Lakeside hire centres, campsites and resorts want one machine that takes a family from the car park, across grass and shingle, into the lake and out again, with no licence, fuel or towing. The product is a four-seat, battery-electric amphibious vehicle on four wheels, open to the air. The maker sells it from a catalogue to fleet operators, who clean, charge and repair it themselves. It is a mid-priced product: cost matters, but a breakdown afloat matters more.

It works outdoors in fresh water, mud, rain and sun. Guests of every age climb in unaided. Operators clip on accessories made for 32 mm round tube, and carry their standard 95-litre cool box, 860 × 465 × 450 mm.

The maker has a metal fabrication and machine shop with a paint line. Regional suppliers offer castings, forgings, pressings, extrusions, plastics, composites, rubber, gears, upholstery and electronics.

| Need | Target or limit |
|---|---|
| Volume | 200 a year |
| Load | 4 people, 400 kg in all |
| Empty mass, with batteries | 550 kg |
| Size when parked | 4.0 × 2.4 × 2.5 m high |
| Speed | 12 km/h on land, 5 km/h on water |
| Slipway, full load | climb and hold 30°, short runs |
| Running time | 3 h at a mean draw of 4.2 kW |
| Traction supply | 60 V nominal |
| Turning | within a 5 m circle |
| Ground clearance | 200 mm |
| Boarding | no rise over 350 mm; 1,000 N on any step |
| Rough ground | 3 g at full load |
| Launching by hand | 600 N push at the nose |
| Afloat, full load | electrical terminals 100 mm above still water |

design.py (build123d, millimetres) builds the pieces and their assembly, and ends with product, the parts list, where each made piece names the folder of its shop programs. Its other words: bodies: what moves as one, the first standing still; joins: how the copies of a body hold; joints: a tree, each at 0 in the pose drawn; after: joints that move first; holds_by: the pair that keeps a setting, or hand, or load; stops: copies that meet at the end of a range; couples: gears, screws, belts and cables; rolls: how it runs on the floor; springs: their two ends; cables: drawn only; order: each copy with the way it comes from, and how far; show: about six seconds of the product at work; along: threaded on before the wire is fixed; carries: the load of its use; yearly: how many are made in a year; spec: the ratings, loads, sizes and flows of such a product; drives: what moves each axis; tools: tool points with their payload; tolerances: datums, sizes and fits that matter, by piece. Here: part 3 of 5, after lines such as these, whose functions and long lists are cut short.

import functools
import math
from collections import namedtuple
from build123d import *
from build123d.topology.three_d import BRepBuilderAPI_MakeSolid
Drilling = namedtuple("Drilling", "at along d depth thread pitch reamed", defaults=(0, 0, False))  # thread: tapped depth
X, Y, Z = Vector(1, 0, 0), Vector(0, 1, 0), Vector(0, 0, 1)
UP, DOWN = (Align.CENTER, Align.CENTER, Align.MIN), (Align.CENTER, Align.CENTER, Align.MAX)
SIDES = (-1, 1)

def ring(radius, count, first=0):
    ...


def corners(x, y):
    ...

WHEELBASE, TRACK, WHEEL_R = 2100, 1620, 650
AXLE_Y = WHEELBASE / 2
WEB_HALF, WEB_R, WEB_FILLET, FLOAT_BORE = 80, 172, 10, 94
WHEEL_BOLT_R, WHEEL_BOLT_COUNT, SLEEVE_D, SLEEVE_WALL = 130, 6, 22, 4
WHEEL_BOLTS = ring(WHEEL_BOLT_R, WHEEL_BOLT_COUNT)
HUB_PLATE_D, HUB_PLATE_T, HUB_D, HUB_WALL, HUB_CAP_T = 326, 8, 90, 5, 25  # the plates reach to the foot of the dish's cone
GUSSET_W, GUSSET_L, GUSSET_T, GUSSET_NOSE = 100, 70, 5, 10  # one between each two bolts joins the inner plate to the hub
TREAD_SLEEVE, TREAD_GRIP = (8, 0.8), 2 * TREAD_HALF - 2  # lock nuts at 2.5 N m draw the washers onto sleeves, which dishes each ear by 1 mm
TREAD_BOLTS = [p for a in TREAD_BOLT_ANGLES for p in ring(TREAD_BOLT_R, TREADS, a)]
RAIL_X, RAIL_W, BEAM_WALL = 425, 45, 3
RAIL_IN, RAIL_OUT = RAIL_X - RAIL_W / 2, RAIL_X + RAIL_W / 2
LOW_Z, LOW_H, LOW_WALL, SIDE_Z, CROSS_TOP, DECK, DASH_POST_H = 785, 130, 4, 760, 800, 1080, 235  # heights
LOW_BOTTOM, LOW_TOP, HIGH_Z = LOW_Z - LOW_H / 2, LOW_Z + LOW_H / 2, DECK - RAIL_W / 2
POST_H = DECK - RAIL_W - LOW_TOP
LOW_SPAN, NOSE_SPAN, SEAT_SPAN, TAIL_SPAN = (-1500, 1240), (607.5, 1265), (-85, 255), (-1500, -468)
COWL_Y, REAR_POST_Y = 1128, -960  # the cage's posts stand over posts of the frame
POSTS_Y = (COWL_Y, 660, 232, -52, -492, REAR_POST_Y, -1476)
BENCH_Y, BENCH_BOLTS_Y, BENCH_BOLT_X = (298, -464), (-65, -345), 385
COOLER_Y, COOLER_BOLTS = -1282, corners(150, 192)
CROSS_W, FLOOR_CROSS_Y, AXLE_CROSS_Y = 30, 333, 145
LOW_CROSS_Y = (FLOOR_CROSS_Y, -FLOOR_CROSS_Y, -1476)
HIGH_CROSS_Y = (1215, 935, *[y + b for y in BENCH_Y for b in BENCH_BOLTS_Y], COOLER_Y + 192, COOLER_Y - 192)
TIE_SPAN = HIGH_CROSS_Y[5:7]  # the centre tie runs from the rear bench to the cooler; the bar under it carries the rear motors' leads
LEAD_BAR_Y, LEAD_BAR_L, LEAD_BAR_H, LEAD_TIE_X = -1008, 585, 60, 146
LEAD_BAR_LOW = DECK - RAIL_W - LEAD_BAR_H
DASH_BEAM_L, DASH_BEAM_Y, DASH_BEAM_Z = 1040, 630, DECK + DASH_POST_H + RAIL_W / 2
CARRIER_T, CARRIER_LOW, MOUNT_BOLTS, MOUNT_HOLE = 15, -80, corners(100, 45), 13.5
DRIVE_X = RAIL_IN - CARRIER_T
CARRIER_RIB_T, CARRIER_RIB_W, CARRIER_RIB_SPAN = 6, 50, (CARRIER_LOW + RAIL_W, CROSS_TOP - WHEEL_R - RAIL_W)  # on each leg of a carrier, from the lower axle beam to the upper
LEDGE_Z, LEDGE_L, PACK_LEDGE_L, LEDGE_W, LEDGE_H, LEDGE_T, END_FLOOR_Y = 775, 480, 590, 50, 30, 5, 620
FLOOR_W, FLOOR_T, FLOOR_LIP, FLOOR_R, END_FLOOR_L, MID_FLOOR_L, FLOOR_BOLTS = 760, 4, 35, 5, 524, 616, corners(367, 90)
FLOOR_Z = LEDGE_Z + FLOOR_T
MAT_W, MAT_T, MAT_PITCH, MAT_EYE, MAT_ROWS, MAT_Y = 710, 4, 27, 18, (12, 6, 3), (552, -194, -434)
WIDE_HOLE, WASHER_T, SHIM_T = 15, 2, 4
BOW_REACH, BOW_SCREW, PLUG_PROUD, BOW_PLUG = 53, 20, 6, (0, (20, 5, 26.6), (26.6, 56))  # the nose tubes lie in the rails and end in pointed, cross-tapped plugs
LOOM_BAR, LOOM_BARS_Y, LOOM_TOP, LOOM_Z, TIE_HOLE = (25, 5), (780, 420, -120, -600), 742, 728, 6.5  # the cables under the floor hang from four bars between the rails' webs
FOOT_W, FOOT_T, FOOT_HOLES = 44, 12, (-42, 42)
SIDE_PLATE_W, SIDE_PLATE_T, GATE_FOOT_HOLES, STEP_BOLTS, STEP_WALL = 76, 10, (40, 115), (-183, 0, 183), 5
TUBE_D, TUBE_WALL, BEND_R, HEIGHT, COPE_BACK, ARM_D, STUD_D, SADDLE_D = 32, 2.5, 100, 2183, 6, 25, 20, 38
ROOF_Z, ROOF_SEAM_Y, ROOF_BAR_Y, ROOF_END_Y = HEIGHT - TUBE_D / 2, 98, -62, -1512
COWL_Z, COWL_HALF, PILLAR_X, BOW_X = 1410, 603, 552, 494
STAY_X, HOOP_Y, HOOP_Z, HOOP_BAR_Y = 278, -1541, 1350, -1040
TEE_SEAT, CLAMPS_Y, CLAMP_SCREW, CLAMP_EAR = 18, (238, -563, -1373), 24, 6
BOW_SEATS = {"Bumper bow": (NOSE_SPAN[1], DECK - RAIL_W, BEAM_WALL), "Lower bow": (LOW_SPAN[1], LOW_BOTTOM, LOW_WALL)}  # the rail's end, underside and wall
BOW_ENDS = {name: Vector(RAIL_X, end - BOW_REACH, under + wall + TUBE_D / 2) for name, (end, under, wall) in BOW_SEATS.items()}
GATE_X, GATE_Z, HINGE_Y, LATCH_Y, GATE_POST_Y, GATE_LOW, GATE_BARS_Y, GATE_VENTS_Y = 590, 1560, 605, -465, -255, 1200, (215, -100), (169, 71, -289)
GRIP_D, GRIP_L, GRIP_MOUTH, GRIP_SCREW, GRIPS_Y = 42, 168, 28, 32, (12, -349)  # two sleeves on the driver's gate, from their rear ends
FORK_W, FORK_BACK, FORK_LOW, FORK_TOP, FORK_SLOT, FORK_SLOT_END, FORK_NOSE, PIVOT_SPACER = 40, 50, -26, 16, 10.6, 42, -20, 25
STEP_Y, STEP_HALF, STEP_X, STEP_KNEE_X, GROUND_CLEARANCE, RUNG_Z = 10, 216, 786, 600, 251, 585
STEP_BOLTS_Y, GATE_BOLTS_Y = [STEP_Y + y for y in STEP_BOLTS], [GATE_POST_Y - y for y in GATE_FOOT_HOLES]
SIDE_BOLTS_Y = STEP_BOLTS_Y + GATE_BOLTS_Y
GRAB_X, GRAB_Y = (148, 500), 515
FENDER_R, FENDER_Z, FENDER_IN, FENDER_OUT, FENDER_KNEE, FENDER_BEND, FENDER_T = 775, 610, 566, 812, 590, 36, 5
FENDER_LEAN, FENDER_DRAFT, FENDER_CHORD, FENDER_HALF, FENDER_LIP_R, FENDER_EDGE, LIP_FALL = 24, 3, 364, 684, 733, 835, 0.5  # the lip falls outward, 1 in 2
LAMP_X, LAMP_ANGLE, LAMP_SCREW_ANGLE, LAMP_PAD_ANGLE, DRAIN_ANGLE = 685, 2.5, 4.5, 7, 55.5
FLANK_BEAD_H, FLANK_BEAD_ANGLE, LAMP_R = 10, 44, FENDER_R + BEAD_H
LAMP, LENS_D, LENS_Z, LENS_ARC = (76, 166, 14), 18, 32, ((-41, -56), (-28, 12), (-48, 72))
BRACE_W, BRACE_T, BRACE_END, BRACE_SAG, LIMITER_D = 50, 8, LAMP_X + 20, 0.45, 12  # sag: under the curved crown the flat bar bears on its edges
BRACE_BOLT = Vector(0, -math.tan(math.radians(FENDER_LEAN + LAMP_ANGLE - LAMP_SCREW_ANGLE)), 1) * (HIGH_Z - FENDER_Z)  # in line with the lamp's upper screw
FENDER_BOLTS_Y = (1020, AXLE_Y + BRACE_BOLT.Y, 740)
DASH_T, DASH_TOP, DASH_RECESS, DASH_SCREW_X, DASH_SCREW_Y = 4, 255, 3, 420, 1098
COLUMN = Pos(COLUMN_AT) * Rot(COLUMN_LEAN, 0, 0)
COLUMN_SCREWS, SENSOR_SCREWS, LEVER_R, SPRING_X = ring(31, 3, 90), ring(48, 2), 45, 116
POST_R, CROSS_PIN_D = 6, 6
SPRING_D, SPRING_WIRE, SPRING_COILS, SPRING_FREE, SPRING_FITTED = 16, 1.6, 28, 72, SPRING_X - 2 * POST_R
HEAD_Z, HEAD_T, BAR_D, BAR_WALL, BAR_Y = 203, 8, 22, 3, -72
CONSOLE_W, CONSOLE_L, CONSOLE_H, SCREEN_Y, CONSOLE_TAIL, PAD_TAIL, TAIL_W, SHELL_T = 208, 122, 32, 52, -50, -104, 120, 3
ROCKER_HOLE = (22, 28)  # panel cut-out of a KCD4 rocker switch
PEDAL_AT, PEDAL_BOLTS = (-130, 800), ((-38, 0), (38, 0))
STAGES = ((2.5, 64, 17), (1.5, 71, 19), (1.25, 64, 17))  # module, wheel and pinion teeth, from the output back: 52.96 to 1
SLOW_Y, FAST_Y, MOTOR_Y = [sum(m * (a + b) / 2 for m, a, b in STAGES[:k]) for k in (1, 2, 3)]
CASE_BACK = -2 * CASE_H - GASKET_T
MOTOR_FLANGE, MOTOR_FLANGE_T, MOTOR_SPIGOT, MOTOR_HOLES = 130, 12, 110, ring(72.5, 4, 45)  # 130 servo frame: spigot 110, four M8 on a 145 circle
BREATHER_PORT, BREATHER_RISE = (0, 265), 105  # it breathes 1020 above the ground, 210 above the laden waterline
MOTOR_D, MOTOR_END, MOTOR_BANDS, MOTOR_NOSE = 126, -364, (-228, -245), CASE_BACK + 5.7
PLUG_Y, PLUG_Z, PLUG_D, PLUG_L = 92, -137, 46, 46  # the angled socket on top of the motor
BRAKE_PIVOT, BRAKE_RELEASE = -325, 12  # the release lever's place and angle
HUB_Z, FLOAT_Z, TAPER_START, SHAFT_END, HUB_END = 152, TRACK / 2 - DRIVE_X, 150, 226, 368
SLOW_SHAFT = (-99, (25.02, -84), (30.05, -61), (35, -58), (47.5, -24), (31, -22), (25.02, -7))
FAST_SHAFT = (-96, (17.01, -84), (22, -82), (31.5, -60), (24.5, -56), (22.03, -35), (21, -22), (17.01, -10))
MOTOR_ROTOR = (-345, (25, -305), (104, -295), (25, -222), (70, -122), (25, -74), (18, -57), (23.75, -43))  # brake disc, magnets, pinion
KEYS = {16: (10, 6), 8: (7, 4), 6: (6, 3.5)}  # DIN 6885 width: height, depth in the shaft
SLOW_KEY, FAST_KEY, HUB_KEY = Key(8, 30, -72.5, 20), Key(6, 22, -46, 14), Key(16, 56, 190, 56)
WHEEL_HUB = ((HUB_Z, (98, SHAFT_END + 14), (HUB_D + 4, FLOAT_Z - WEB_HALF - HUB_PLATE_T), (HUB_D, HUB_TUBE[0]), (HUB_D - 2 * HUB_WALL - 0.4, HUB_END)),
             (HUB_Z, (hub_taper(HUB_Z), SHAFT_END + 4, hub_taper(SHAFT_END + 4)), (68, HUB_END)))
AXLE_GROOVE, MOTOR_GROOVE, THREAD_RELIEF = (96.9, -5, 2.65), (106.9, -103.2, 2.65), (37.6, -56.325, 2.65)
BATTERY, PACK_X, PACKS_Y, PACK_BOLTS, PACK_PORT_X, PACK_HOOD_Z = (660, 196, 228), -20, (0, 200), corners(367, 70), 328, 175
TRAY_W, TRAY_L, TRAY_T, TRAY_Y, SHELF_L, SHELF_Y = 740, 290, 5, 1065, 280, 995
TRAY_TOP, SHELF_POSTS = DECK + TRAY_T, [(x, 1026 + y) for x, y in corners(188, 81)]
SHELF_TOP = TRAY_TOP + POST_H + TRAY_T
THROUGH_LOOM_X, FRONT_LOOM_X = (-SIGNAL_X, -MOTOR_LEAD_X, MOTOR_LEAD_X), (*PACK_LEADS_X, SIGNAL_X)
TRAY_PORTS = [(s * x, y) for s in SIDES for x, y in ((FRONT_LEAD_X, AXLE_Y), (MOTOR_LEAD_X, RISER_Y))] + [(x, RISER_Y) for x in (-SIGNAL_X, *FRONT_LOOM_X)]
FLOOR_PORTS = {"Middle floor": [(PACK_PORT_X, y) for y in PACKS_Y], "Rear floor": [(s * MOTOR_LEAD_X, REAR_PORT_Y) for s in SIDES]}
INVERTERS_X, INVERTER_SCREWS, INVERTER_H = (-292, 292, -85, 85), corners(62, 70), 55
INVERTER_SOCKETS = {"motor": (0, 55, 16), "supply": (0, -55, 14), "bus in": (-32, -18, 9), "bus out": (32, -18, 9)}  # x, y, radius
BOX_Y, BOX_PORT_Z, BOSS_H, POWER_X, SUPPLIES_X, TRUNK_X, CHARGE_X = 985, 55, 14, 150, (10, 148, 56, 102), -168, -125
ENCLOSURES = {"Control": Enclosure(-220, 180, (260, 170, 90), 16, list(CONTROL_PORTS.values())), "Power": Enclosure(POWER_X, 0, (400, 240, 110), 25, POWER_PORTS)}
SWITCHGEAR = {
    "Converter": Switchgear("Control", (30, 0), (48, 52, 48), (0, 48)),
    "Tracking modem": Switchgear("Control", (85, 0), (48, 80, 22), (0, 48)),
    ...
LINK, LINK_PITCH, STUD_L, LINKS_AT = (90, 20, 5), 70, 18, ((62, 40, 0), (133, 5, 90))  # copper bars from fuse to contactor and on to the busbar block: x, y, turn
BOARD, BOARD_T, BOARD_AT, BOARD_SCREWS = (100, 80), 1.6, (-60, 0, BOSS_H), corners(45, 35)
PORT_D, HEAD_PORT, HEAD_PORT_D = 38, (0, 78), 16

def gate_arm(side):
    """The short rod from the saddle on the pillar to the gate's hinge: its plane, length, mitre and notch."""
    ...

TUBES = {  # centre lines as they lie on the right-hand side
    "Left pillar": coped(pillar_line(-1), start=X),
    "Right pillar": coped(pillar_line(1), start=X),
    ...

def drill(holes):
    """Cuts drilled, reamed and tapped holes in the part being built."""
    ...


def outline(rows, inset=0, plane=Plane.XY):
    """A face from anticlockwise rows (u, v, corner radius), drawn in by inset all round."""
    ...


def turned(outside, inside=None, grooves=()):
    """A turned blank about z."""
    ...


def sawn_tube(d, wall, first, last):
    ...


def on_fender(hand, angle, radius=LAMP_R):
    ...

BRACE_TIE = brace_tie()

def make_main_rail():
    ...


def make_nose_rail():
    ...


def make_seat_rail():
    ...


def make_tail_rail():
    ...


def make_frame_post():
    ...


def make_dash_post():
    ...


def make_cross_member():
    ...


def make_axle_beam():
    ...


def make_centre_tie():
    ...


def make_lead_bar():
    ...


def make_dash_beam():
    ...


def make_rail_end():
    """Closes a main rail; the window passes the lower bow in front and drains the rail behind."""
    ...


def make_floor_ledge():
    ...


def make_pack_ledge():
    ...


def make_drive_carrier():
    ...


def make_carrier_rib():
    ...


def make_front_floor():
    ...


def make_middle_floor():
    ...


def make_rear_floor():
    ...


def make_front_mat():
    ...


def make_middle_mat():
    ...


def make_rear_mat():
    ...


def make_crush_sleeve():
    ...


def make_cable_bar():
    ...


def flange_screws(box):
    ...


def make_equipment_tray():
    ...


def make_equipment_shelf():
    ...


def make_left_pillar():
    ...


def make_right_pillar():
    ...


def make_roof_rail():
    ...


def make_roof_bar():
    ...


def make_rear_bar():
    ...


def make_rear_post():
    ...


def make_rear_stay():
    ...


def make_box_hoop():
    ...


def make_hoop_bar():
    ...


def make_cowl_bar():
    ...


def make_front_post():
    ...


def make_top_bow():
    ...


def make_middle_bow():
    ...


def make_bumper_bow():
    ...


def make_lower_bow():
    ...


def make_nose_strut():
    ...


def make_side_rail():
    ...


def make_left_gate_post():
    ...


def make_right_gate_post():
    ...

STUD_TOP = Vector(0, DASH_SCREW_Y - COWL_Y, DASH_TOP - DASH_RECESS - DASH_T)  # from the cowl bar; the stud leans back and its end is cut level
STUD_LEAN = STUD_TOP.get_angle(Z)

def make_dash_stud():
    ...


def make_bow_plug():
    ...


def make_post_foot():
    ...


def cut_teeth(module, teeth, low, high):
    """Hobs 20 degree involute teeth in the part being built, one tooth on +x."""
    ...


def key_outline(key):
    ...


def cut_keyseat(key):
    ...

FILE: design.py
HUB_BOLT_HOLE = Drilling((0, 0, SHAFT_END), -Z, 20, 45, 36)


def make_slow_pinion_shaft():
    with BuildPart() as shaft:
        add(turned(SLOW_SHAFT))
        cut_keyseat(SLOW_KEY)
        cut_teeth(*STAGES[0][::2], -59, -23)
    return shaft.part


def make_fast_pinion_shaft():
    with BuildPart() as shaft:
        add(turned(FAST_SHAFT))
        cut_keyseat(FAST_KEY)
        cut_teeth(*STAGES[1][::2], -83, -59)
    return shaft.part


LINK_HOLES = [Drilling((s * LINK_PITCH / 2, 0, LINK[2] / 2), -Z, 9, LINK[2] + 1) for s in SIDES]


def make_power_link():
    with BuildPart() as link:
        Box(*LINK)
        drill(LINK_HOLES)
    return link.part


def make_controller_board():
    with BuildPart() as board:
        with BuildSketch():
            Rectangle(*BOARD)
            with Locations(*BOARD_SCREWS):
                Circle(1.6, mode=Mode.SUBTRACT)
        extrude(amount=BOARD_T)
    return board.part


# Bought parts

def revolved(*points):
    with BuildPart() as part:
        with BuildSketch(Plane.XZ):
            Polygon(*points, align=None)
        revolve(axis=Axis.Z)
    return part.part


def sleeve(bore, outside, length):
    return revolved((bore / 2, 0), (outside / 2, 0), (outside / 2, length), (bore / 2, length))


def pin(d, length):
    return revolved((0, 0), (d / 2 - 0.4, 0), (d / 2, 0.8), (d / 2, length - 0.8), (d / 2 - 0.4, length), (0, length))


def hexagon(across, low, height, mode=Mode.ADD):
    extrude(outline([(x, y, 0) for x, y in ring(across / math.sqrt(3), 6)], 0, Plane.XY.offset(low)), height, dir=Z, mode=mode)


def screw(d, length, head, height, socket, crown=0.1):
    with BuildPart() as part:
        add(revolved((0, -length), (d / 2 - 0.5, -length), (d / 2, 0.5 - length), (d / 2, 0), (head / 2, 0), (head / 2, height * (1 - crown)), (head / 2 - height * crown, height), (0, height)))
        hexagon(socket, 0.45 * height, height, Mode.SUBTRACT)
    return part.part


def cap_screw(d, length):
    head, socket = {3: (5.5, 2.5), 4: (7, 3), 5: (8.5, 4), 6: (10, 5), 8: (13, 6), 12: (18, 10)}[d]
    return screw(d, length, head, d, socket)


def hex_bolt(d, length):
    across, height = {6: (10, 4), 8: (13, 5.3), 12: (18, 7.5), 20: (30, 12.5)}[d]
    with BuildPart() as bolt:
        add(revolved((0, -length), (d / 2 - 0.6, -length), (d / 2, 0.6 - length), (d / 2, 0), (0, 0)))
        hexagon(across, 0, height)
    return bolt.part


def lock_nut(d):
    across, height, top = {6: (10, 5.2, 7), 8: (13, 6.8, 9.2), 12: (18, 10.8, 14.4)}[d]
    with BuildPart() as nut:
        hexagon(across, 0, height)
        Cylinder(0.44 * across, top, align=UP)
        Cylinder(d / 2, top, align=UP, mode=Mode.SUBTRACT)
    return nut.part


def with_washer(fastener):
    """An M6 bolt or nut with its captive washer, which bears on z = 0."""
    with BuildPart() as part:
        add(sleeve(6, 18, 1.6))
        with Locations((0, 0, 1.6)):
            add(fastener)
    return part.part


def bearing_rings(bore, land, outside, width):
    """Outer ring with its balls or rollers, and inner ring."""
    return sleeve(land + 0.4, outside, width), sleeve(bore, land, width)


TAPER_BORE = 50  # bore
TAPER_OD = 90  # outside diameter
TAPER_T = 21.75  # width in all, back to back
TAPER_B = 20  # width of the inner ring
TAPER_CW = 17  # width of the outer ring
TAPER_RI = 1.5  # inner ring: corner radius at the back, smallest
TAPER_RO = 1.5  # outer ring: corner radius at the back, smallest
TAPER_ROLLER = 9.4  # roller diameter, middle
TAPER_N = 20  # rollers
TAPER_ANGLE = 15.996  # outer raceway from the axis
TAPER_LEAN = 14.12  # roller axis from the shaft's axis
TAPER_APEX = -127.99  # height where the cones meet
TAPER_S = 143.474  # from there to the roller's middle


def make_taper_outer_ring():
    slope = math.tan(math.radians(TAPER_ANGLE))
    with BuildPart() as ring:
        Cylinder(TAPER_OD / 2, TAPER_CW, align=(Align.CENTER, Align.CENTER, Align.MIN))
        fillet(ring.edges().filter_by(GeomType.CIRCLE).sort_by(Axis.Z)[0], TAPER_RO)
        Cone(0.04 - TAPER_APEX * slope, 0.04 + (TAPER_CW - TAPER_APEX) * slope, TAPER_CW, align=(Align.CENTER, Align.CENTER, Align.MIN), mode=Mode.SUBTRACT)
    return ring.part


def make_taper_inner_ring():
    half = math.radians(TAPER_ANGLE - TAPER_LEAN)  # the roller's own taper
    slope = math.tan(math.radians(TAPER_LEAN) - half)
    long = 0.68 * TAPER_B
    low, high = TAPER_T - 0.87 * TAPER_B, TAPER_T - 0.19 * TAPER_B  # the raceway lies between two ribs
    r_low, r_high = (low - TAPER_APEX) * slope + 0.05, (high - TAPER_APEX) * slope + 0.05
    cage = (TAPER_BORE + TAPER_OD) / 4 + 0.2 * TAPER_ROLLER
    flare = 0.41 * TAPER_B * math.tan(math.radians(TAPER_LEAN))
    with BuildPart() as ring:
        with Locations((0, 0, (low + high) / 2)):
            Cone(cage - flare, cage + flare, 0.82 * TAPER_B)
            Cone(cage - flare - 0.12 * TAPER_ROLLER, cage + flare - 0.12 * TAPER_ROLLER, 0.82 * TAPER_B, mode=Mode.SUBTRACT)
        with Locations(*[Rot(0, 0, 360 * k / TAPER_N) * Pos(0, 0, TAPER_APEX) * Rot(0, TAPER_LEAN, 0) * Pos(0, 0, TAPER_S) for k in range(TAPER_N)]):
            Cone((TAPER_S - long / 2) * math.tan(half), (TAPER_S + long / 2) * math.tan(half), long)
        with BuildSketch(Plane.XZ):
            Polygon((TAPER_BORE / 2, TAPER_T - TAPER_B), (r_low + 0.12 * TAPER_ROLLER, TAPER_T - TAPER_B), (r_low + 0.12 * TAPER_ROLLER, low), (r_low, low), (r_high, high),
                    (r_high + 0.35 * TAPER_ROLLER, high), (r_high + 0.35 * TAPER_ROLLER, TAPER_T), (TAPER_BORE / 2, TAPER_T), align=None)
        revolve(axis=Axis.Z)
        fillet(ring.edges().filter_by(GeomType.CIRCLE).group_by(Axis.Z)[-1].sort_by(SortBy.RADIUS)[0], TAPER_RI)
    return ring.part


BUSH_BORE = 20  # shaft diameter
BUSH_OD = 23  # housing bore
BUSH_PRESS = 0.08  # oversize in its bore
BUSH_L = 21.5  # length in all, flange included
BUSH_FLANGE = 30  # flange diameter
BUSH_T = 1.5  # flange thickness
BUSH_CH = 1.2  # length of the lead-in outside


def make_column_bush():
    with BuildPart() as bush:
        with Locations((0, 0, BUSH_T - BUSH_L)):
            Cylinder(BUSH_OD / 2 + BUSH_PRESS / 2, BUSH_L, align=(Align.CENTER, Align.CENTER, Align.MIN))
        chamfer(bush.edges().filter_by(GeomType.CIRCLE).sort_by(Axis.Z)[0], BUSH_CH, BUSH_CH * math.tan(math.radians(30)), reference=bush.faces().filter_by(GeomType.CYLINDER)[0])
        Cylinder(BUSH_FLANGE / 2, BUSH_T, align=(Align.CENTER, Align.CENTER, Align.MIN))
        Cylinder(BUSH_BORE / 2, 3 * BUSH_L, mode=Mode.SUBTRACT)
        rims = bush.edges().filter_by(GeomType.CIRCLE)
        chamfer(rims.group_by(Axis.Z)[-1].sort_by(SortBy.RADIUS)[0], 0.3 * BUSH_T)
        fillet(rims.group_by(Axis.Z)[-1].sort_by(SortBy.RADIUS)[-1], 0.2 * BUSH_T)
    return bush.part


def shaft_seal(d, outside, width):
    r, o = d / 2, outside / 2
    return revolved((r, 0), (o - 0.5, 0), (o, 0.8), (o, width - 0.8), (o - 0.5, width), (o - 2.5, width), (o - 2.5, 2), (r + 2.5, 2), (r + 2.5, width - 0.5), (r + 1.5, width - 0.5), (r, width - 2), (r + 1.2, 2), (r, 0.6))


def o_ring(root):
    """A 2 mm cord in its groove; the bore squeezes it to 1.55."""
    with BuildPart() as part:
        with BuildSketch(Plane.XZ):
            with Locations((root / 2 + 1, 0)):
                Circle(1)
        revolve(axis=Axis.Z)
    return part.part


def parallel_key(key):
    face = key_outline(key)
    with BuildPart() as part:
        extrude(face, KEYS[key.width][0])
    return part.part


def make_axle_nut():
    with BuildPart() as nut:
        add(revolved((20, 0), (25, 0), (29, 2.3), (29, 9), (20, 9)))
        with PolarLocations(29, 4):
            Box(5, 6, 20, mode=Mode.SUBTRACT)
    return nut.part


def make_motor_case():
    """Flange, stator housing, sensor shield and brake, with the angled socket on top."""
    r, spigot, back = MOTOR_D / 2, MOTOR_SPIGOT / 2 - 0.02, CASE_BACK - MOTOR_FLANGE_T
    room = [(d / 2 + (1 if d > 25 else 0.03), z + e * (0.5 if d > 25 else -0.5)) for (d, end), start in zip(MOTOR_ROTOR[1:6], [MOTOR_ROTOR[0] - 1, *[z for _, z in MOTOR_ROTOR[1:]]]) for z, e in zip((start, end), SIDES)]
    with BuildPart() as case:
        add(revolved((0, MOTOR_END), (r - 4, MOTOR_END), (r, MOTOR_END + 4), (r, back), (spigot, back), (spigot, MOTOR_NOSE - 0.5), (spigot - 0.5, MOTOR_NOSE), (0, MOTOR_NOSE)))
        with Locations(*[(0, 0, z) for z in MOTOR_BANDS]):
            Cylinder(r + 2, 6)
        with Locations(*[(x, y, back) for x, y in MOTOR_HOLES]):
            Cylinder(14, back - MOTOR_END, align=DOWN, mode=Mode.SUBTRACT)  # flutes for the driver
        with BuildSketch(Plane.XY.offset(back)):
            RectangleRounded(MOTOR_FLANGE, MOTOR_FLANGE, 20)
            with Locations(*MOTOR_HOLES):
                Circle(4.5, mode=Mode.SUBTRACT)
        extrude(amount=MOTOR_FLANGE_T)
        with Locations((0, PLUG_Y, PLUG_Z)):
            add(revolved((0, -12), (20, -12), (20, 0), (22, 0), (22, 21), (19, 24), (0, 24)))
            Box(32, PLUG_Y - r + 4, 15, align=(Align.CENTER, Align.MAX, Align.MIN))
        with Locations((0, 0, MOTOR_GROOVE[1] - MOTOR_GROOVE[2] / 2)):
            add(sleeve(MOTOR_GROOVE[0], MOTOR_D, MOTOR_GROOVE[2]), mode=Mode.SUBTRACT)
        with Locations(*[Pos(0, s * (r + 3), BRAKE_PIVOT) * Rot(90, 0, 0) for s in SIDES]):
            Cylinder(4, 10)  # pivots of the release lever
        add(revolved((0, room[0][1]), *room, (0, room[-1][1])), mode=Mode.SUBTRACT)
    return case.part


def make_motor_rotor():
    with BuildPart() as rotor:
        add(turned(MOTOR_ROTOR))
        cut_teeth(*STAGES[2][::2], -58, -42)
    return rotor.part


def make_drive_plug():
    r = PLUG_D / 2
    return revolved((0, -12.5), (20, -12.5), (20, 0), (r, 0), (r, -16), (r - 1, -17), (r - 1, 3 - PLUG_L), (r - 4, -PLUG_L), (0, -PLUG_L))


def make_brake_lever():
    """The yoke that lifts the brake by hand, about its pivots; it latches there for towing."""
    r = MOTOR_D / 2 + 1
    with BuildPart() as lever:
        with BuildSketch():
            add(outline([(-r - 6, -10, 0), (r + 6, -10, 0), (r + 6, r + 14, r - 4), (-r - 6, r + 14, r - 4)]))
            add(outline([(-r, -20, 0), (r, -20, 0), (r, r + 8, r - 10), (-r, r + 8, r - 10)]), mode=Mode.SUBTRACT)
        extrude(amount=9, both=True)
        Cylinder(4.05, 200, rotation=(0, 90, 0), mode=Mode.SUBTRACT)
        add(revolved((0, r + 11), (5, r + 11), (5, 100), (10, 104), (10, 120), (7, 124), (0, 124)), rotation=(-90, 0, 0))
    return lever.part


def make_breather():
    with BuildPart() as breather:
        add(revolved((0, -8), (6, -8), (6, 0), (10, 0), (10, 20), (0, 20)))
        hexagon(17, 20, 6)
        with Locations((0, 0, 11)):
            add(revolved((0, 0), (4, 0), (4, BREATHER_RISE - 14), (8, BREATHER_RISE - 14), (8, BREATHER_RISE - 2), (6, BREATHER_RISE), (0, BREATHER_RISE)), rotation=(-90, 0, 0))
    return breather.part


def gland(thread, length, across, height, bore):
    with BuildPart() as part:
        add(revolved((0, -length), (thread / 2, -length), (thread / 2, 0), (0.46 * across, 0), (0.46 * across, height - 3), (0.46 * across - 2.5, height), (0, height)))
        hexagon(across, 0, 5)
        if bore:
            Cylinder(bore / 2, 3 * height, mode=Mode.SUBTRACT)
    return part.part


def snap_bush(hole, sheet):
    """Lines a cable hole; its barb springs out under the sheet."""
    r = hole / 2
    return revolved((r - 1.2, 2), (r + 2.5, 2), (r + 2.5, 0), (r - 0.1, 0), (r - 0.1, -sheet - 0.2), (r + 0.4, -sheet - 0.2), (r - 0.5, -sheet - 3), (r - 1.2, -sheet - 3))


def cable_tie(grip):
    drop = LOOM_TOP - LOOM_Z
    with BuildPart() as tie:
        add(snap_bush(TIE_HOLE, grip), rotation=(0, 180, 0))
        with Locations((0, 0, -1)):
            Box(8, 7, 3, align=DOWN)
        with BuildSketch(Plane.XZ):
            with Locations((0, -drop)):
                Circle(11.2)
                Circle(10, mode=Mode.SUBTRACT)
        extrude(amount=2.3, both=True)
    return tie.part


RIB_BITE = 0.04  # the ribs of end plugs are drawn as one face, folded as they sit


def make_rail_cap():
    bore = RAIL_W - 2 * (BEAM_WALL - RIB_BITE)
    with BuildPart() as cap:
        Box(RAIL_W - 1, RAIL_W - 1, 3, align=UP)
        chamfer(cap.edges().group_by(Axis.Z)[-1], 2)
        Box(bore, bore, 12, align=DOWN)
        chamfer(cap.edges().group_by(Axis.Z)[0], 1)
        Box(bore - 5, bore - 5, 12, align=DOWN, mode=Mode.SUBTRACT)
    return cap.part


def tube_plug(d, wall):
    r = d / 2 - wall + RIB_BITE
    return revolved((r - 2.5, -12), (r - 0.5, -12), (r, -11), (r, 0), (d / 2, 0), (d / 2 - 1, 3), (0, 4), (0, 1), (r - 2.5, 1))


def make_tube_tee():
    with BuildPart() as tee:
        Cylinder(20, 66, rotation=(90, 0, 0))
        Cylinder(19.5, 46, rotation=(0, 90, 0), align=UP)
        Cylinder(TUBE_D / 2 + 0.2, 66, rotation=(90, 0, 0), mode=Mode.SUBTRACT)
        with Locations((TEE_SEAT, 0, 0)):
            Cylinder(TUBE_D / 2 + 0.2, 40, rotation=(0, 90, 0), align=UP, mode=Mode.SUBTRACT)
    return tee.part


def make_arm_saddle():
    with BuildPart() as saddle:
        add(sawn_tube(SADDLE_D, (SADDLE_D - TUBE_D) / 2 - 0.1, -32, 32))
        split(bisect_by=Plane.YZ)
    return saddle.part


def make_clamp_half():
    with BuildPart() as half:
        Cylinder(20, 18, rotation=(90, 0, 0))
        Box(2 * CLAMP_SCREW + 12, 16, 2 * CLAMP_EAR)
        Cylinder(TUBE_D / 2, 18, rotation=(90, 0, 0), mode=Mode.SUBTRACT)
        split(bisect_by=Plane.XY.offset(0.5))
        drill([Drilling((s * CLAMP_SCREW, 0, CLAMP_EAR), -Z, d, CLAMP_EAR) for s, d in zip(SIDES, (4, 4.5))])
    return half.part


def make_spring_post():
    """About the neck in which the spring's hook lies."""
    r = POST_R + 0.025  # over the raised edges of its grooves
    return revolved((0, -7), (r - 1, -7), (r, -6), (r, -2.2), (r - 1.5, -1.7), (r - 1.5, 1.7), (r, 2.2), (r, 32), (r - 0.5, 33), (0, 33))


PIVOT_L = FORK_W + 2 * PIVOT_SPACER


def make_gate_pivot():
    with BuildPart() as pivot:
        add(revolved((0, -PIVOT_L - 11), (3, -PIVOT_L - 11), (3, -PIVOT_L), (4, -PIVOT_L), (4, 0), (6.5, 0), (6.5, 5.5), (0, 5.5)))
        hexagon(4, 2.2, 4, Mode.SUBTRACT)
    return pivot.part


def make_gate_latch():
    with BuildPart() as body:
        add(revolved((0, -14.5), (7, -14.5), (8, -13.5), (8, 0), (0, 0)))
        hexagon(19, 0, 8)
        Cylinder(4.03, 40, mode=Mode.SUBTRACT)
    return body.part


def make_gate_pin():
    return revolved((0, -25), (3.4, -25), (4, -24.4), (4, 8), (9, 8), (8, 18), (14, 22), (14, 26), (0, 29))


LAMP_HOLES = [Drilling((way - Z) * LAMP_R, way, 6, 19, 17) for way in (Z.rotate(Axis.X, s * LAMP_SCREW_ANGLE) for s in SIDES)]


def make_marker_lamp():
    with BuildPart() as lamp:
        with BuildSketch(Plane.XY.offset(LAMP[2])):
            RectangleRounded(*LAMP[:2], 3)
        extrude(amount=-LAMP[2] - 5)
        chamfer(lamp.edges().group_by(Axis.Z)[-1], 1)
        with Locations((0, 0, -LAMP_R)):
            Cylinder(LAMP_R, 100, rotation=(0, 90, 0), mode=Mode.SUBTRACT)
        drill([h._replace(at=h.at - h.along, depth=h.depth + 1, thread=h.thread + 1) for h in LAMP_HOLES])
    return lamp.part


def make_left_lamp_lens():
    """The curved light bar on its pointed fin, along a rear lamp's inner edge."""
    bow = Edge.make_three_point_arc(*[(x, y, LENS_Z) for x, y in LENS_ARC])
    fin = [(-76, LAMP[2], 0), (60, LAMP[2], 0), (52, LENS_Z - 2, 0), (-98, LENS_Z - 2, 2)]
    with BuildPart() as lens:
        with BuildSketch(Plane(bow @ 0, x_dir=Z, z_dir=bow % 0)):
            Circle(LENS_D / 2)
        sweep(path=bow)
        fillet([f.edge() for f in lens.faces().filter_by(GeomType.PLANE)], 7)
        extrude(outline(fin, 0, Plane.YZ.offset(2 - LAMP[0] / 2)), 6, dir=X)
    return lens.part


def make_right_lamp_lens():
    with BuildPart() as lens:
        mirror(make_left_lamp_lens(), Plane.XZ)
    return lens.part


def make_cooler_box():
    with BuildPart() as box:
        for low, half_x, half_y, r, mode in ((0, 386, 210, 40, Mode.ADD), (45, 345, 170, 20, Mode.SUBTRACT)):
            loft([outline([(x * (half_x + grow), y * (half_y + grow), r) for x, y in ((-1, -1), (1, -1), (1, 1), (-1, 1))], 0, Plane.XY.offset(z)) for z, grow in ((low, 0), (395, 22))], mode=mode)
        with Locations((0, 0, 365)):
            with GridLocations(830, 1, 2, 1):
                Box(30, 110, 40)  # handle lugs
        drill([Drilling((x, y, 0), Z, 8, 26, 23) for x, y in COOLER_BOLTS])
    return box.part


def make_cooler_lid():
    with BuildPart() as lid:
        with BuildSketch():
            RectangleRounded(800, 462, 42)
        extrude(amount=55)
        fillet(lid.edges().group_by(Axis.Z)[-1], 16)
        with BuildSketch(Plane.XY.offset(55)):
            RectangleRounded(392, 296, 26)
            for i, j in corners(1, 1):  # seats for the feet of a second box
                with Locations((i * 283, j * 170)):
                    Rectangle(120, 34)
                with Locations((i * 326, j * 127)):
                    Rectangle(34, 120)
        extrude(amount=-4, mode=Mode.SUBTRACT)
        with Locations(*[(x, y, 55) for x, y in corners(252, 87)]):
            Cone(35, 38, 16, align=DOWN, mode=Mode.SUBTRACT)  # cup holders
        with Locations((-400, 0, 55), (400, 0, 55)):
            Cylinder(40, 116, rotation=(90, 0, 0), mode=Mode.SUBTRACT)  # finger scoops
        with Locations(*[(s * 250, 232, 0) for s in SIDES]):
            Box(84, 16, 30, align=UP)  # hinges
        with Locations(*[(s * 115, -231, 30) for s in SIDES]):
            Box(170, 20, 30, align=UP, mode=Mode.SUBTRACT)  # grips
    return lid.part


def make_cooler_handle():
    with BuildPart() as handle:
        extrude(outline([(0, -83, 0), (168, -83, 28), (168, 83, 28), (0, 83, 0), (0, 55, 0), (130, 55, 12), (130, -55, 12), (0, -55, 0)]), 11, both=True)
        chamfer(handle.edges().group_by(Axis.Z)[-1], 3)
    return handle.part


def make_battery():
    end = PACK_X + BATTERY[0] / 2
    with BuildPart() as pack:
        with Locations((PACK_X, 0, 5)):
            Box(*BATTERY, align=UP)
        fillet(pack.edges().filter_by(Axis.Z), 12)
        with Locations((PACK_X, 0, BATTERY[2] - 20)):
            Box(BATTERY[0] + 4, BATTERY[1] + 2, 6)  # lid seam
        with Locations(*[(0, y) for x, y in PACK_BOLTS if x > 0]):
            Box(FLOOR_W, 40, 5, align=UP)  # feet
        with Locations((end + 20, 0, PACK_HOOD_Z)):
            Box(40, 110, 56, align=UP)  # hood over the keyed sockets for both poles and the BMS
        with Locations((end + 40, 0, PACK_HOOD_Z + 28)):
            Cylinder(24, 16, rotation=(0, 90, 0), align=UP)  # isolator
        with Locations(*PACK_BOLTS):
            Cylinder(5, 12, mode=Mode.SUBTRACT)
    return pack.part


def make_inverter():
    with BuildPart() as unit:
        Box(140, 160, 5, align=UP)
        Box(104, 160, INVERTER_H, align=UP)
        with Locations(*[(s * 52, 0, z) for s in SIDES for z in range(14, 50, 8)]):
            Box(12, 160, 4, mode=Mode.SUBTRACT)  # cooling ribs
        for x, y, r in INVERTER_SOCKETS.values():
            with Locations((x, y, INVERTER_H)):
                Cylinder(r, 14, align=UP)
        with Locations(*INVERTER_SCREWS):
            Cylinder(2.8, 12, mode=Mode.SUBTRACT)
    return unit.part


def lid_screws(box):
    return corners(box.size[0] / 2 - 8, box.size[1] / 2 - 8)


def unit_screws(name):
    return [(g.at[0] + s * g.screw[0], g.at[1] + s * g.screw[1]) for g in SWITCHGEAR.values() if g.box == name for s in SIDES]


def box_threads(name):
    box = ENCLOSURES[name]
    return ([Drilling((x, y, box.size[2]), -Z, 4, 13, 11) for x, y in lid_screws(box)] + [Drilling((x, y, BOSS_H), -Z, 4, 11, 10) for x, y in unit_screws(name)]
            + [Drilling((BOARD_AT[0] + x, y, BOSS_H), -Z, 3, 9, 8) for x, y in BOARD_SCREWS if name == "Control"]
            + [Drilling((x, s * box.size[1] / 2, BOX_PORT_Z), Y * -s, box.thread, 7, 6, 1.5) for x, s in box.ports])


def sealed_box(name):
    box, threads = ENCLOSURES[name], box_threads(name)
    wide, deep, high = box.size
    with BuildPart() as part:
        Box(*box.size, align=UP)
        Box(wide + 38, deep - 30, 5, align=UP)
        with Locations((0, 0, 4)):
            Box(wide - 8, deep - 12, high, align=UP, mode=Mode.SUBTRACT)
        with Locations(*lid_screws(box)):
            Box(14, 14, high, align=UP)
        with Locations(*[h.at[:2] for h in threads if h.at[2] == BOSS_H]):
            Cylinder(3.6, BOSS_H, align=UP)
        with Locations(*flange_screws(box)):
            Cylinder(2.8, 12, mode=Mode.SUBTRACT)
        drill(threads)
    return part.part


def box_lid(name):
    with BuildPart() as lid:
        Box(*ENCLOSURES[name].size[:2], 4, align=UP)
        with Locations(*lid_screws(ENCLOSURES[name])):
            Cylinder(2.25, 12, mode=Mode.SUBTRACT)
    return lid.part


LINK_SEATS = [Pos(x, y, BOSS_H + SWITCHGEAR["Contactor"].size[2]) * Rot(0, 0, turn) for x, y, turn in LINKS_AT]
LINK_STUDS = [(seat * Pos(s * LINK_PITCH / 2, 0)).position for seat in LINK_SEATS for s in SIDES]


def unit_studs(name):
    g = SWITCHGEAR[name]
    return [p for p in (stud - Vector(*g.at, BOSS_H) for stud in LINK_STUDS) if g.box == "Power" and abs(p.X) < g.size[0] / 2 and abs(p.Y) < g.size[1] / 2]


def flanged_unit(name, *hoods):
    """A unit of switchgear with the M8 studs of the links that end on it; hoods cover its fuses and cable lugs, each as x, y, width, depth, height."""
    g = SWITCHGEAR[name]
    with BuildPart() as unit:
        Box(*[2 * reach + 12 if reach else 20 for reach in g.screw], 4, align=UP)
        for x, y, wide, deep, high in [(0, 0, *g.size), *hoods]:
            with BuildSketch(Plane((x, y, 0))):
                RectangleRounded(wide, deep, 8)
            extrude(amount=high)
        for p in unit_studs(name):
            with Locations(p):
                Cylinder(4, STUD_L, align=UP)
        with Locations(*[(s * g.screw[0], s * g.screw[1]) for s in SIDES]):
            Cylinder(2.25, 12, mode=Mode.SUBTRACT)
    return unit.part


def make_display():
    with BuildPart() as display:
        Box(168, 100, 12, align=DOWN)
        Box(192, 78, 12, align=DOWN)
        with GridLocations(178, 20, 2, 4):
            Cylinder(4, 4, align=UP)  # keys
    return display.part


def make_direction_switch():
    """An oblong rocker in its bezel; two sprung arms snap under the panel."""
    wide, long = ROCKER_HOLE
    edge, under = long / 2 - 0.1, -SHELL_T - 0.2
    arm = [(edge - 3, -16, 0), (edge - 0.6, -16, 0), (edge + 0.7, under, 0), (edge, under, 0), (edge, -1, 0), (edge - 1, -1, 0), (edge - 1.6, -14, 0), (edge - 3, -14, 0)]
    with BuildPart() as switch:
        with BuildSketch():
            RectangleRounded(wide + 4, long + 5, 1.5)
        extrude(amount=2.5)
        extrude(outline([(-12, 2, 0), (12, 2, 0), (12, 9, 0), (0, 5.5, 20), (-12, 4.5, 0)], 0, Plane.YZ), 9, both=True)
        Box(wide - 0.3, long - 5.6, 20, align=DOWN)
        for turn in (0, 180):
            extrude(outline(arm, 0, Plane.YZ.rotated((0, 0, turn))), 4, both=True)
    return switch.part


def make_steering_sensor():
    with BuildPart() as sensor:
        with BuildSketch():
            SlotCenterToCenter(2 * SENSOR_SCREWS[0][0], 12)
        extrude(amount=-5)
        Cylinder(18, 14, align=DOWN)
        with Locations(*SENSOR_SCREWS):
            Cylinder(2.25, 12, mode=Mode.SUBTRACT)
    return sensor.part


def make_pedal_base():
    with BuildPart() as base:
        with Locations((0, -10, 0)):
            Box(100, 110, 5, align=UP)
        with Locations((-21, -48, 0), (21, -48, 0)):
            Box(8, 30, 36, align=UP)
        with Locations((0, -48, 22)):
            Cylinder(4, 40, rotation=(0, 90, 0))
        with Locations((0, 30, 0)):
            Box(40, 30, 46.3, align=UP)  # twin Hall sensor, which is the pedal's stop too
        with Locations(*PEDAL_BOLTS):
            Cylinder(4.5, 12, mode=Mode.SUBTRACT)
    return base.part


def make_pedal():
    with BuildPart() as pedal:
        Cylinder(12, 33.6, rotation=(0, 90, 0))
        with Locations(Rot(42, 0, 0)):
            with Locations((0, 25, 4)):
                Box(33.6, 50, 10)
            with Locations((0, 105, 4)):
                Box(56, 130, 10)
        Cylinder(4.05, 40, rotation=(0, 90, 0), mode=Mode.SUBTRACT)
    return pedal.part


# Places. Drives and wheels count front left, front right, rear left, rear right; pairs count left, right.

def facing(at, z, x=None):
    return Plane(at, x_dir=x, z_dir=z).location


def lying(name, shift=(0, 0, 0)):
    return Pos(TUBES[name].points[0] + Vector(shift))


def shifted(name):
    return [lying(name, (-2 * TUBES[name].points[0].X, 0, 0)), lying(name)]


def turned_over(name):
    return [shifted(name)[0] * Rot(0, 180, 0), lying(name)]


def each(frames, places, piece):
    return [f * p * piece for f in frames for p in places]


FLIP, ACROSS, UPRIGHT = Rot(0, 180, 0), Rot(0, 0, -90), Rot(90, 0, 0)
CORNERS = [(s, e) for e in (1, -1) for s in SIDES]
DRIVES = [facing((s * DRIVE_X, e * AXLE_Y, WHEEL_R), X * s, Y * s) for s, e in CORNERS]
WHEELS = [d * Rot(0, 0, 90 + s * e * 360 / STAGES[0][1]) for d, (s, e) in zip(DRIVES, CORNERS)]
FLOATS = [w * Pos(0, 0, FLOAT_Z) for w in WHEELS]
GUSSETS = [Rot(0, 0, (k + 0.5) * 360 / WHEEL_BOLT_COUNT) * facing((WHEEL_HUB[0][2][0] / 2, -GUSSET_T / 2, -WEB_HALF - HUB_PLATE_T), Y, X) for k in range(WHEEL_BOLT_COUNT)]
SLOWS, FASTS, ROTORS = [[d * Pos(0, y) * Rot(0, 0, 90) for d in DRIVES] for y in (SLOW_Y, FAST_Y, MOTOR_Y)]
MOTORS = [d * Pos(0, MOTOR_Y) for d in DRIVES]
TAPERS = [Pos(0, 0, 11.75) * FLIP, Pos(0, 0, 100)]

SLOW_BEARINGS, FAST_BEARINGS = [[Pos(0, y, z) for z in zs] for y, zs in ((SLOW_Y, (-22, -99)), (FAST_Y, (-22, -96)))]
BRAKES = [m * Pos(0, 0, BRAKE_PIVOT) * Rot(0, 0, -90) for m in MOTORS]
ARCHES = [Rot(0, 0, 90 - 90 * s) * Pos(0, s * e * AXLE_Y, FENDER_Z) * Rot(s * e * FENDER_LEAN, 0, 0) for s, e in CORNERS]
BRACES = [facing((0, e * AXLE_Y, FENDER_Z), (0, e * BRACE_BOLT.Y, BRACE_BOLT.Z), X * s) for s, e in CORNERS]
LIT = (0, 2, 3)  # the front right fender carries no lamp
LAMPS = [ARCHES[k] * on_fender(CORNERS[k][0] * CORNERS[k][1], LAMP_ANGLE) for k in LIT]
LAMP_TIES = [BRACES[k] * BRACE_TIE.location for k in LIT]
LAMP_SEATS = [ARCHES[k] * on_fender(CORNERS[k][0] * CORNERS[k][1], LAMP_ANGLE + LAMP_SCREW_ANGLE, LAMP_R - FENDER_T - 0.06) * FLIP for k in LIT]
CROWN_TOPS, CROWN_SEATS = [[b * Pos(LAMP_X, 0, LAMP_R) * p for b in BRACES] for p in (Pos(), Pos(0, 0, -FENDER_T - BRACE_SAG - BRACE_T) * FLIP)]
SADDLES = [plane.location * facing((0, 0, 0), notch.along, Z - notch.along * notch.along.Z) for plane, _, _, notch in map(gate_arm, SIDES)]
BOW_SCREWS = [Pos(s * RAIL_X, end - BOW_SCREW, under) * FLIP for s in SIDES for end, under, _ in BOW_SEATS.values()]
HEAD, NECK = COLUMN * Pos(0, 0, HEAD_Z + HEAD_T), COLUMN * Pos(0, 0, HEAD_Z) * FLIP
BOXES = {name: Pos(box.x, BOX_Y, SHELF_TOP) * Rot(0, 0, box.turn) for name, box in ENCLOSURES.items()}
GEAR_SEATS = {name: BOXES[g.box] * Pos(*g.at, BOSS_H) for name, g in SWITCHGEAR.items()}
PEDAL, COOLER = Pos(*PEDAL_AT, FLOOR_Z), Pos(0, COOLER_Y, DECK)
PEDAL_PIVOT = PEDAL * Pos(0, -48, 22)
CLAMP_HALVES = [Pos(-RAIL_X, y, ROOF_Z) * Rot(0, a + b, 0) for y, a in zip(CLAMPS_Y, (90, 0, 90)) for b in (0, 180)]
CROSS_Z = CROSS_TOP - RAIL_W / 2
BAR_ENDS = [COLUMN * facing(a, a - b) for a, b in (TUBES["Handlebar"].points[::s][:2] for s in SIDES)]
PORT_SEATS = {name: [BOXES[name] * facing((x, s * box.size[1] / 2, BOX_PORT_Z), Y * s) for x, s in box.ports] for name, box in ENCLOSURES.items()}
DASH_SCREWS = [Pos(s * DASH_SCREW_X, DASH_SCREW_Y, COWL_Z + STUD_TOP.Z + DASH_T) for s in SIDES]
STEPS = [Pos(0, STEP_Y) * Rot(0, 0, 90 - 90 * s) * Pos(0, -STEP_Y) for s in SIDES]
GRIPS = [Pos(-GATE_X, y, GATE_Z) for y in GRIPS_Y]
LATCHES = [facing((s * (GATE_X - FORK_W / 2), LATCH_Y, GATE_Z), X * -s) for s in SIDES]
BOLTED = {  # the place of each bolt's head, and its grip
    "Foot": [(Pos(s * RAIL_X, y - h, DECK + FOOT_T + WASHER_T), WASHER_T + FOOT_T + RAIL_W) for y in (COWL_Y, REAR_POST_Y) for s in SIDES for h in FOOT_HOLES],
    **{name: [(facing((s * (RAIL_OUT + t), y, SIDE_Z), X * s), t + RAIL_W) for s in SIDES for y in ys]
       for name, t, ys in (("Step", SIDE_PLATE_T, STEP_BOLTS_Y), ("Gate", SHIM_T + SIDE_PLATE_T + WASHER_T, GATE_BOLTS_Y))},
    **{name: [(facing((s * (RAIL_OUT + FENDER_T + t), e * y, HIGH_Z), X * s), FENDER_T + t + RAIL_W) for s, e in CORNERS for y in ys]
       for name, t, ys in (("Fender", WASHER_T, FENDER_BOLTS_Y[::2]), ("Brace", BRACE_T, FENDER_BOLTS_Y[1:2]))},
    "Floor": [(Pos(x, e * END_FLOOR_Y + y, FLOOR_Z), FLOOR_T + LEDGE_T) for e in SIDES for x, y in FLOOR_BOLTS] + [(PEDAL * Pos(x, y, 5), 5 + FLOOR_T) for x, y in PEDAL_BOLTS],
    "Battery": [(Pos(x, c + y, FLOOR_Z + 5), 5 + FLOOR_T + LEDGE_T) for c in PACKS_Y for x, y in PACK_BOLTS],
    "Tread": [(f * Pos(x, y, TREAD_GRIP / 2), TREAD_GRIP) for f in FLOATS for x, y in TREAD_BOLTS],
    "Wheel": [(f * Pos(x, y, WEB_HALF + HUB_PLATE_T + 2.5), 2 * (WEB_HALF + HUB_PLATE_T + 2.5)) for f in FLOATS for x, y in WHEEL_BOLTS],
}
CRUSH_SLEEVES = [  # the box section, the sleeve's outer end and the way it faces
    *[(f"Main rail-{k + 1}", Vector(s * RAIL_OUT, y, SIDE_Z), X * s) for k, s in enumerate(SIDES) for y in SIDE_BOLTS_Y],
    *[(f"{name} rail-{k + 1}", Vector(s * RAIL_OUT, e * y, HIGH_Z), X * s) for k, s in enumerate(SIDES) for name, e in (("Nose", 1), ("Tail", -1)) for y in FENDER_BOLTS_Y],
    *[(f"{name} rail-{k + 1}", Vector(s * RAIL_X, y - h, DECK), Z) for k, s in enumerate(SIDES) for name, y in (("Nose", COWL_Y), ("Tail", REAR_POST_Y)) for h in FOOT_HOLES],
    *[(f"Cross member-{len(LOW_CROSS_Y) + HIGH_CROSS_Y.index(y) + 1}", Vector(x, y, DECK), Z)
      for x, y in [(s * BENCH_BOLT_X, y + b) for y in BENCH_Y for b in BENCH_BOLTS_Y for s in SIDES] + [(x, COOLER_Y + y) for x, y in COOLER_BOLTS]],
    *[("Dash beam-1", Vector(x, DASH_BEAM_Y + RAIL_W / 2, DASH_BEAM_Z), Y) for x in GRAB_X],
]
RAIL_ENDS = [  # the box section, its open end and the way that faces
    *[(f"{name} rail-{k + 1}", Vector(s * RAIL_X, y, HIGH_Z), Y * e) for k, s in enumerate(SIDES)
      for name, span in (("Nose", NOSE_SPAN[:1]), ("Seat", SEAT_SPAN), ("Tail", TAIL_SPAN)) for y, e in zip(span, SIDES)],
    *[("Dash beam-1", Vector(s * DASH_BEAM_L / 2, DASH_BEAM_Y, DASH_BEAM_Z), X * s) for s in SIDES],
]
CABLE_TIES = [(f"Cable bar-{k + 1}", Pos(x, y, LOOM_TOP)) for k, y in enumerate(LOOM_BARS_Y) for x in THROUGH_LOOM_X + FRONT_LOOM_X * (y > 0)]
FLOOR_GROMMETS = [(f"{name}-1", Pos(x, y, FLOOR_Z)) for name, ports in FLOOR_PORTS.items() for x, y in ports]


def heads(name, piece):
    return [p * piece for p, _ in BOLTED[name]]


def nuts(name, piece):
    return [p * Pos(0, 0, -grip) * FLIP * piece for p, grip in BOLTED[name]]


def washers(name, piece):
    return heads(name, FLIP * piece) + nuts(name, FLIP * piece)


def copies(places, piece):
    return [p * piece for p in places]


def make_centring_spring():
    return sleeve(SPRING_D - 2 * SPRING_WIRE, SPRING_D, SPRING_FITTED)


if __name__ == "__main__":
    frame_bolt, long_bolt, button_screw, nut_m8 = hex_bolt(8, 65), hex_bolt(8, 75), screw(8, 20, 14, 4.4, 5, 0.85), lock_nut(8)
    washer_m8, washer_m6 = sleeve(8.4, 24, WASHER_T), sleeve(6.4, 18, 1.6)
    bearing_205, bearing_203 = bearing_rings(25, 33.6, 52, 15), bearing_rings(17, 24.4, 40, 12)
    assembly = Compound(children=[
        *copies([Pos(s * RAIL_X, sum(LOW_SPAN) / 2, LOW_Z) for s in SIDES], make_main_rail()),  # Main rail
        *copies([Pos(s * RAIL_X, sum(NOSE_SPAN) / 2, HIGH_Z) for s in SIDES], make_nose_rail()),  # Nose rail
        *copies([Pos(s * RAIL_X, sum(SEAT_SPAN) / 2, HIGH_Z) for s in SIDES], make_seat_rail()),  # Seat rail
        *copies([Pos(s * RAIL_X, sum(TAIL_SPAN) / 2, HIGH_Z) for s in SIDES], make_tail_rail()),  # Tail rail
        *copies([Pos(p) * Pos(0, 0, POST_H / 2) * UPRIGHT for p in [(s * RAIL_X, y, LOW_TOP) for y in POSTS_Y for s in SIDES] + [(x, y, TRAY_TOP) for x, y in SHELF_POSTS]], make_frame_post()),  # Frame post
        *copies([Pos(s * RAIL_X, DASH_BEAM_Y, DECK + DASH_POST_H / 2) * UPRIGHT for s in SIDES], make_dash_post()),  # Dash post
        *copies([Pos(0, y, z) * ACROSS for ys, z in ((LOW_CROSS_Y, CROSS_Z), (HIGH_CROSS_Y, HIGH_Z)) for y in ys], make_cross_member()),  # Cross member
        *copies([Pos(0, e * AXLE_Y + s * AXLE_CROSS_Y, z) * ACROSS for e in (1, -1) for s in SIDES for z in (WHEEL_R + CARRIER_LOW + RAIL_W / 2, CROSS_Z)], make_axle_beam()),  # Axle beam
        *copies(DRIVES, make_drive_carrier()),  # Drive carrier
        *each(DRIVES, [Pos(s * (AXLE_CROSS_Y - (CROSS_W - CARRIER_RIB_T) / 2), 0, -CARRIER_RIB_W / 2) for s in SIDES], make_carrier_rib()),  # Carrier rib
        Pos(0, sum(TIE_SPAN) / 2, HIGH_Z) * make_centre_tie(),  # Centre tie-1
        Pos(0, LEAD_BAR_Y, LEAD_BAR_LOW + LEAD_BAR_H / 2) * ACROSS * make_lead_bar(),  # Lead bar-1
        *copies([Pos(s * LEAD_TIE_X, LEAD_BAR_Y, LEAD_BAR_LOW) for s in SIDES], cable_tie(BEAM_WALL)),  # Lead tie
        *copies([facing((s * RAIL_X, y, LOW_Z), Y * e, X * -e) for s in SIDES for y, e in zip(LOW_SPAN, SIDES)], make_rail_end()),  # Rail end
        Pos(0, DASH_BEAM_Y, DASH_BEAM_Z) * ACROSS * make_dash_beam(),  # Dash beam-1
        *copies([facing(p, -way) for _, p, way in CRUSH_SLEEVES], make_crush_sleeve()),  # Crush sleeve
        *copies([facing(p, way, Z) for _, p, way in RAIL_ENDS], make_rail_cap()),  # Rail cap
        *copies([Pos(0, y, LOOM_TOP + LOOM_BAR[1] / 2) for y in LOOM_BARS_Y], make_cable_bar()),  # Cable bar
        *copies([p for _, p in CABLE_TIES], cable_tie(LOOM_BAR[1])),  # Cable tie
        *copies([Pos(s * RAIL_IN, e * END_FLOOR_Y, LEDGE_Z - LEDGE_T) * Rot(0, 0, 90 - 90 * s) for s, e in CORNERS], make_floor_ledge()),  # Floor ledge
        *copies([Pos(s * RAIL_IN, 0, LEDGE_Z - LEDGE_T) * Rot(0, 0, 90 - 90 * s) for s in SIDES], make_pack_ledge()),  # Pack ledge
        Pos(0, TRAY_Y, DECK) * make_equipment_tray(),  # Equipment tray-1
        Pos(0, SHELF_Y, SHELF_TOP - TRAY_T) * make_equipment_shelf(),  # Equipment shelf-1
        *copies([Pos(x, y, TRAY_TOP) for x, y in TRAY_PORTS], snap_bush(PORT_D, TRAY_T)),  # Tray grommet
        *copies([p for _, p in FLOOR_GROMMETS], snap_bush(PORT_D, FLOOR_T)),  # Floor grommet
        Pos(0, END_FLOOR_Y, LEDGE_Z) * make_front_floor(),  # Front floor-1
        Pos(0, 0, LEDGE_Z) * make_middle_floor(),  # Middle floor-1
        Pos(0, -END_FLOOR_Y, LEDGE_Z) * make_rear_floor(),  # Rear floor-1
        Pos(0, MAT_Y[0], FLOOR_Z) * make_front_mat(),  # Front mat-1
        Pos(0, MAT_Y[1], FLOOR_Z) * make_middle_mat(),  # Middle mat-1
        Pos(0, MAT_Y[2], FLOOR_Z) * make_rear_mat(),  # Rear mat-1
        *heads("Floor", button_screw),  # Floor bolt
        *nuts("Floor", nut_m8),  # Floor nut
        *heads("Battery", hex_bolt(8, 25)),  # Pack bolt
        *nuts("Battery", nut_m8),  # Pack nut

        lying("Left pillar") * make_left_pillar(),  # Left pillar-1
        lying("Right pillar") * make_right_pillar(),  # Right pillar-1
        *copies(turned_over("Roof rail"), make_roof_rail()),  # Roof rail
        lying("Roof bar") * make_roof_bar(),  # Roof bar-1
        *copies([lying("Rear bar"), lying("Rear bar", (0, HOOP_Y - ROOF_END_Y, HOOP_Z - ROOF_Z))], make_rear_bar()),  # Rear bar
        *copies(shifted("Rear post"), make_rear_post()),  # Rear post
        *copies(shifted("Rear stay"), make_rear_stay()),  # Rear stay
        *copies(turned_over("Box hoop"), make_box_hoop()),  # Box hoop
        lying("Hoop bar") * make_hoop_bar(),  # Hoop bar-1
        *copies([p for s in SIDES for p in (facing((s * RAIL_X, ROOF_BAR_Y, ROOF_Z), Z, X * -s), facing((s * RAIL_X, REAR_POST_Y, ROOF_Z), X, -Z),
                                            facing((s * STAY_X, ROOF_END_Y, ROOF_Z), Z, -Y), facing((s * STAY_X, HOOP_Y, HOOP_Z), Z, -Y))], make_tube_tee()),  # Tube tee
        *copies(CLAMP_HALVES, make_clamp_half()),  # Clamp half
        *each(CLAMP_HALVES, [Pos(CLAMP_SCREW, 0, CLAMP_EAR)], cap_screw(4, 12)),  # Clamp screw
        lying("Cowl bar") * make_cowl_bar(),  # Cowl bar-1
        *copies([facing((s * COWL_HALF, COWL_Y, COWL_Z), X * s) for s in SIDES], tube_plug(TUBE_D, TUBE_WALL)),  # Tube plug
        *copies([Pos(s * DASH_SCREW_X, COWL_Y, COWL_Z) * Rot(STUD_LEAN, 0, 0) for s in SIDES], make_dash_stud()),  # Dash stud
        *copies(shifted("Front post"), make_front_post()),  # Front post
        *copies([Pos(s * RAIL_X, y, DECK) for y in (COWL_Y, REAR_POST_Y) for s in SIDES], make_post_foot()),  # Post foot
        *heads("Foot", FLIP * washer_m8),  # Foot washer
        *heads("Foot", long_bolt),  # Foot bolt
        *nuts("Foot", nut_m8),  # Foot nut
        lying("Top bow") * make_top_bow(),  # Top bow-1
        lying("Middle bow") * make_middle_bow(),  # Middle bow-1
        lying("Bumper bow") * make_bumper_bow(),  # Bumper bow-1
        lying("Lower bow") * make_lower_bow(),  # Lower bow-1
        *copies([facing((s * RAIL_X, end.Y - PLUG_PROUD, end.Z), Y, -Z) for s in SIDES for end in BOW_ENDS.values()], make_bow_plug()),  # Bow plug
        *copies(BOW_SCREWS, washer_m8),  # Bow washer
        *each(BOW_SCREWS, [Pos(0, 0, WASHER_T)], hex_bolt(8, 25)),  # Bow screw
        *copies(shifted("Nose strut"), make_nose_strut()),  # Nose strut
        *copies(turned_over("Side rail"), make_side_rail()),  # Side rail
        lying("Left gate post") * make_left_gate_post(),  # Left gate post-1
        lying("Right gate post") * make_right_gate_post(),  # Right gate post-1
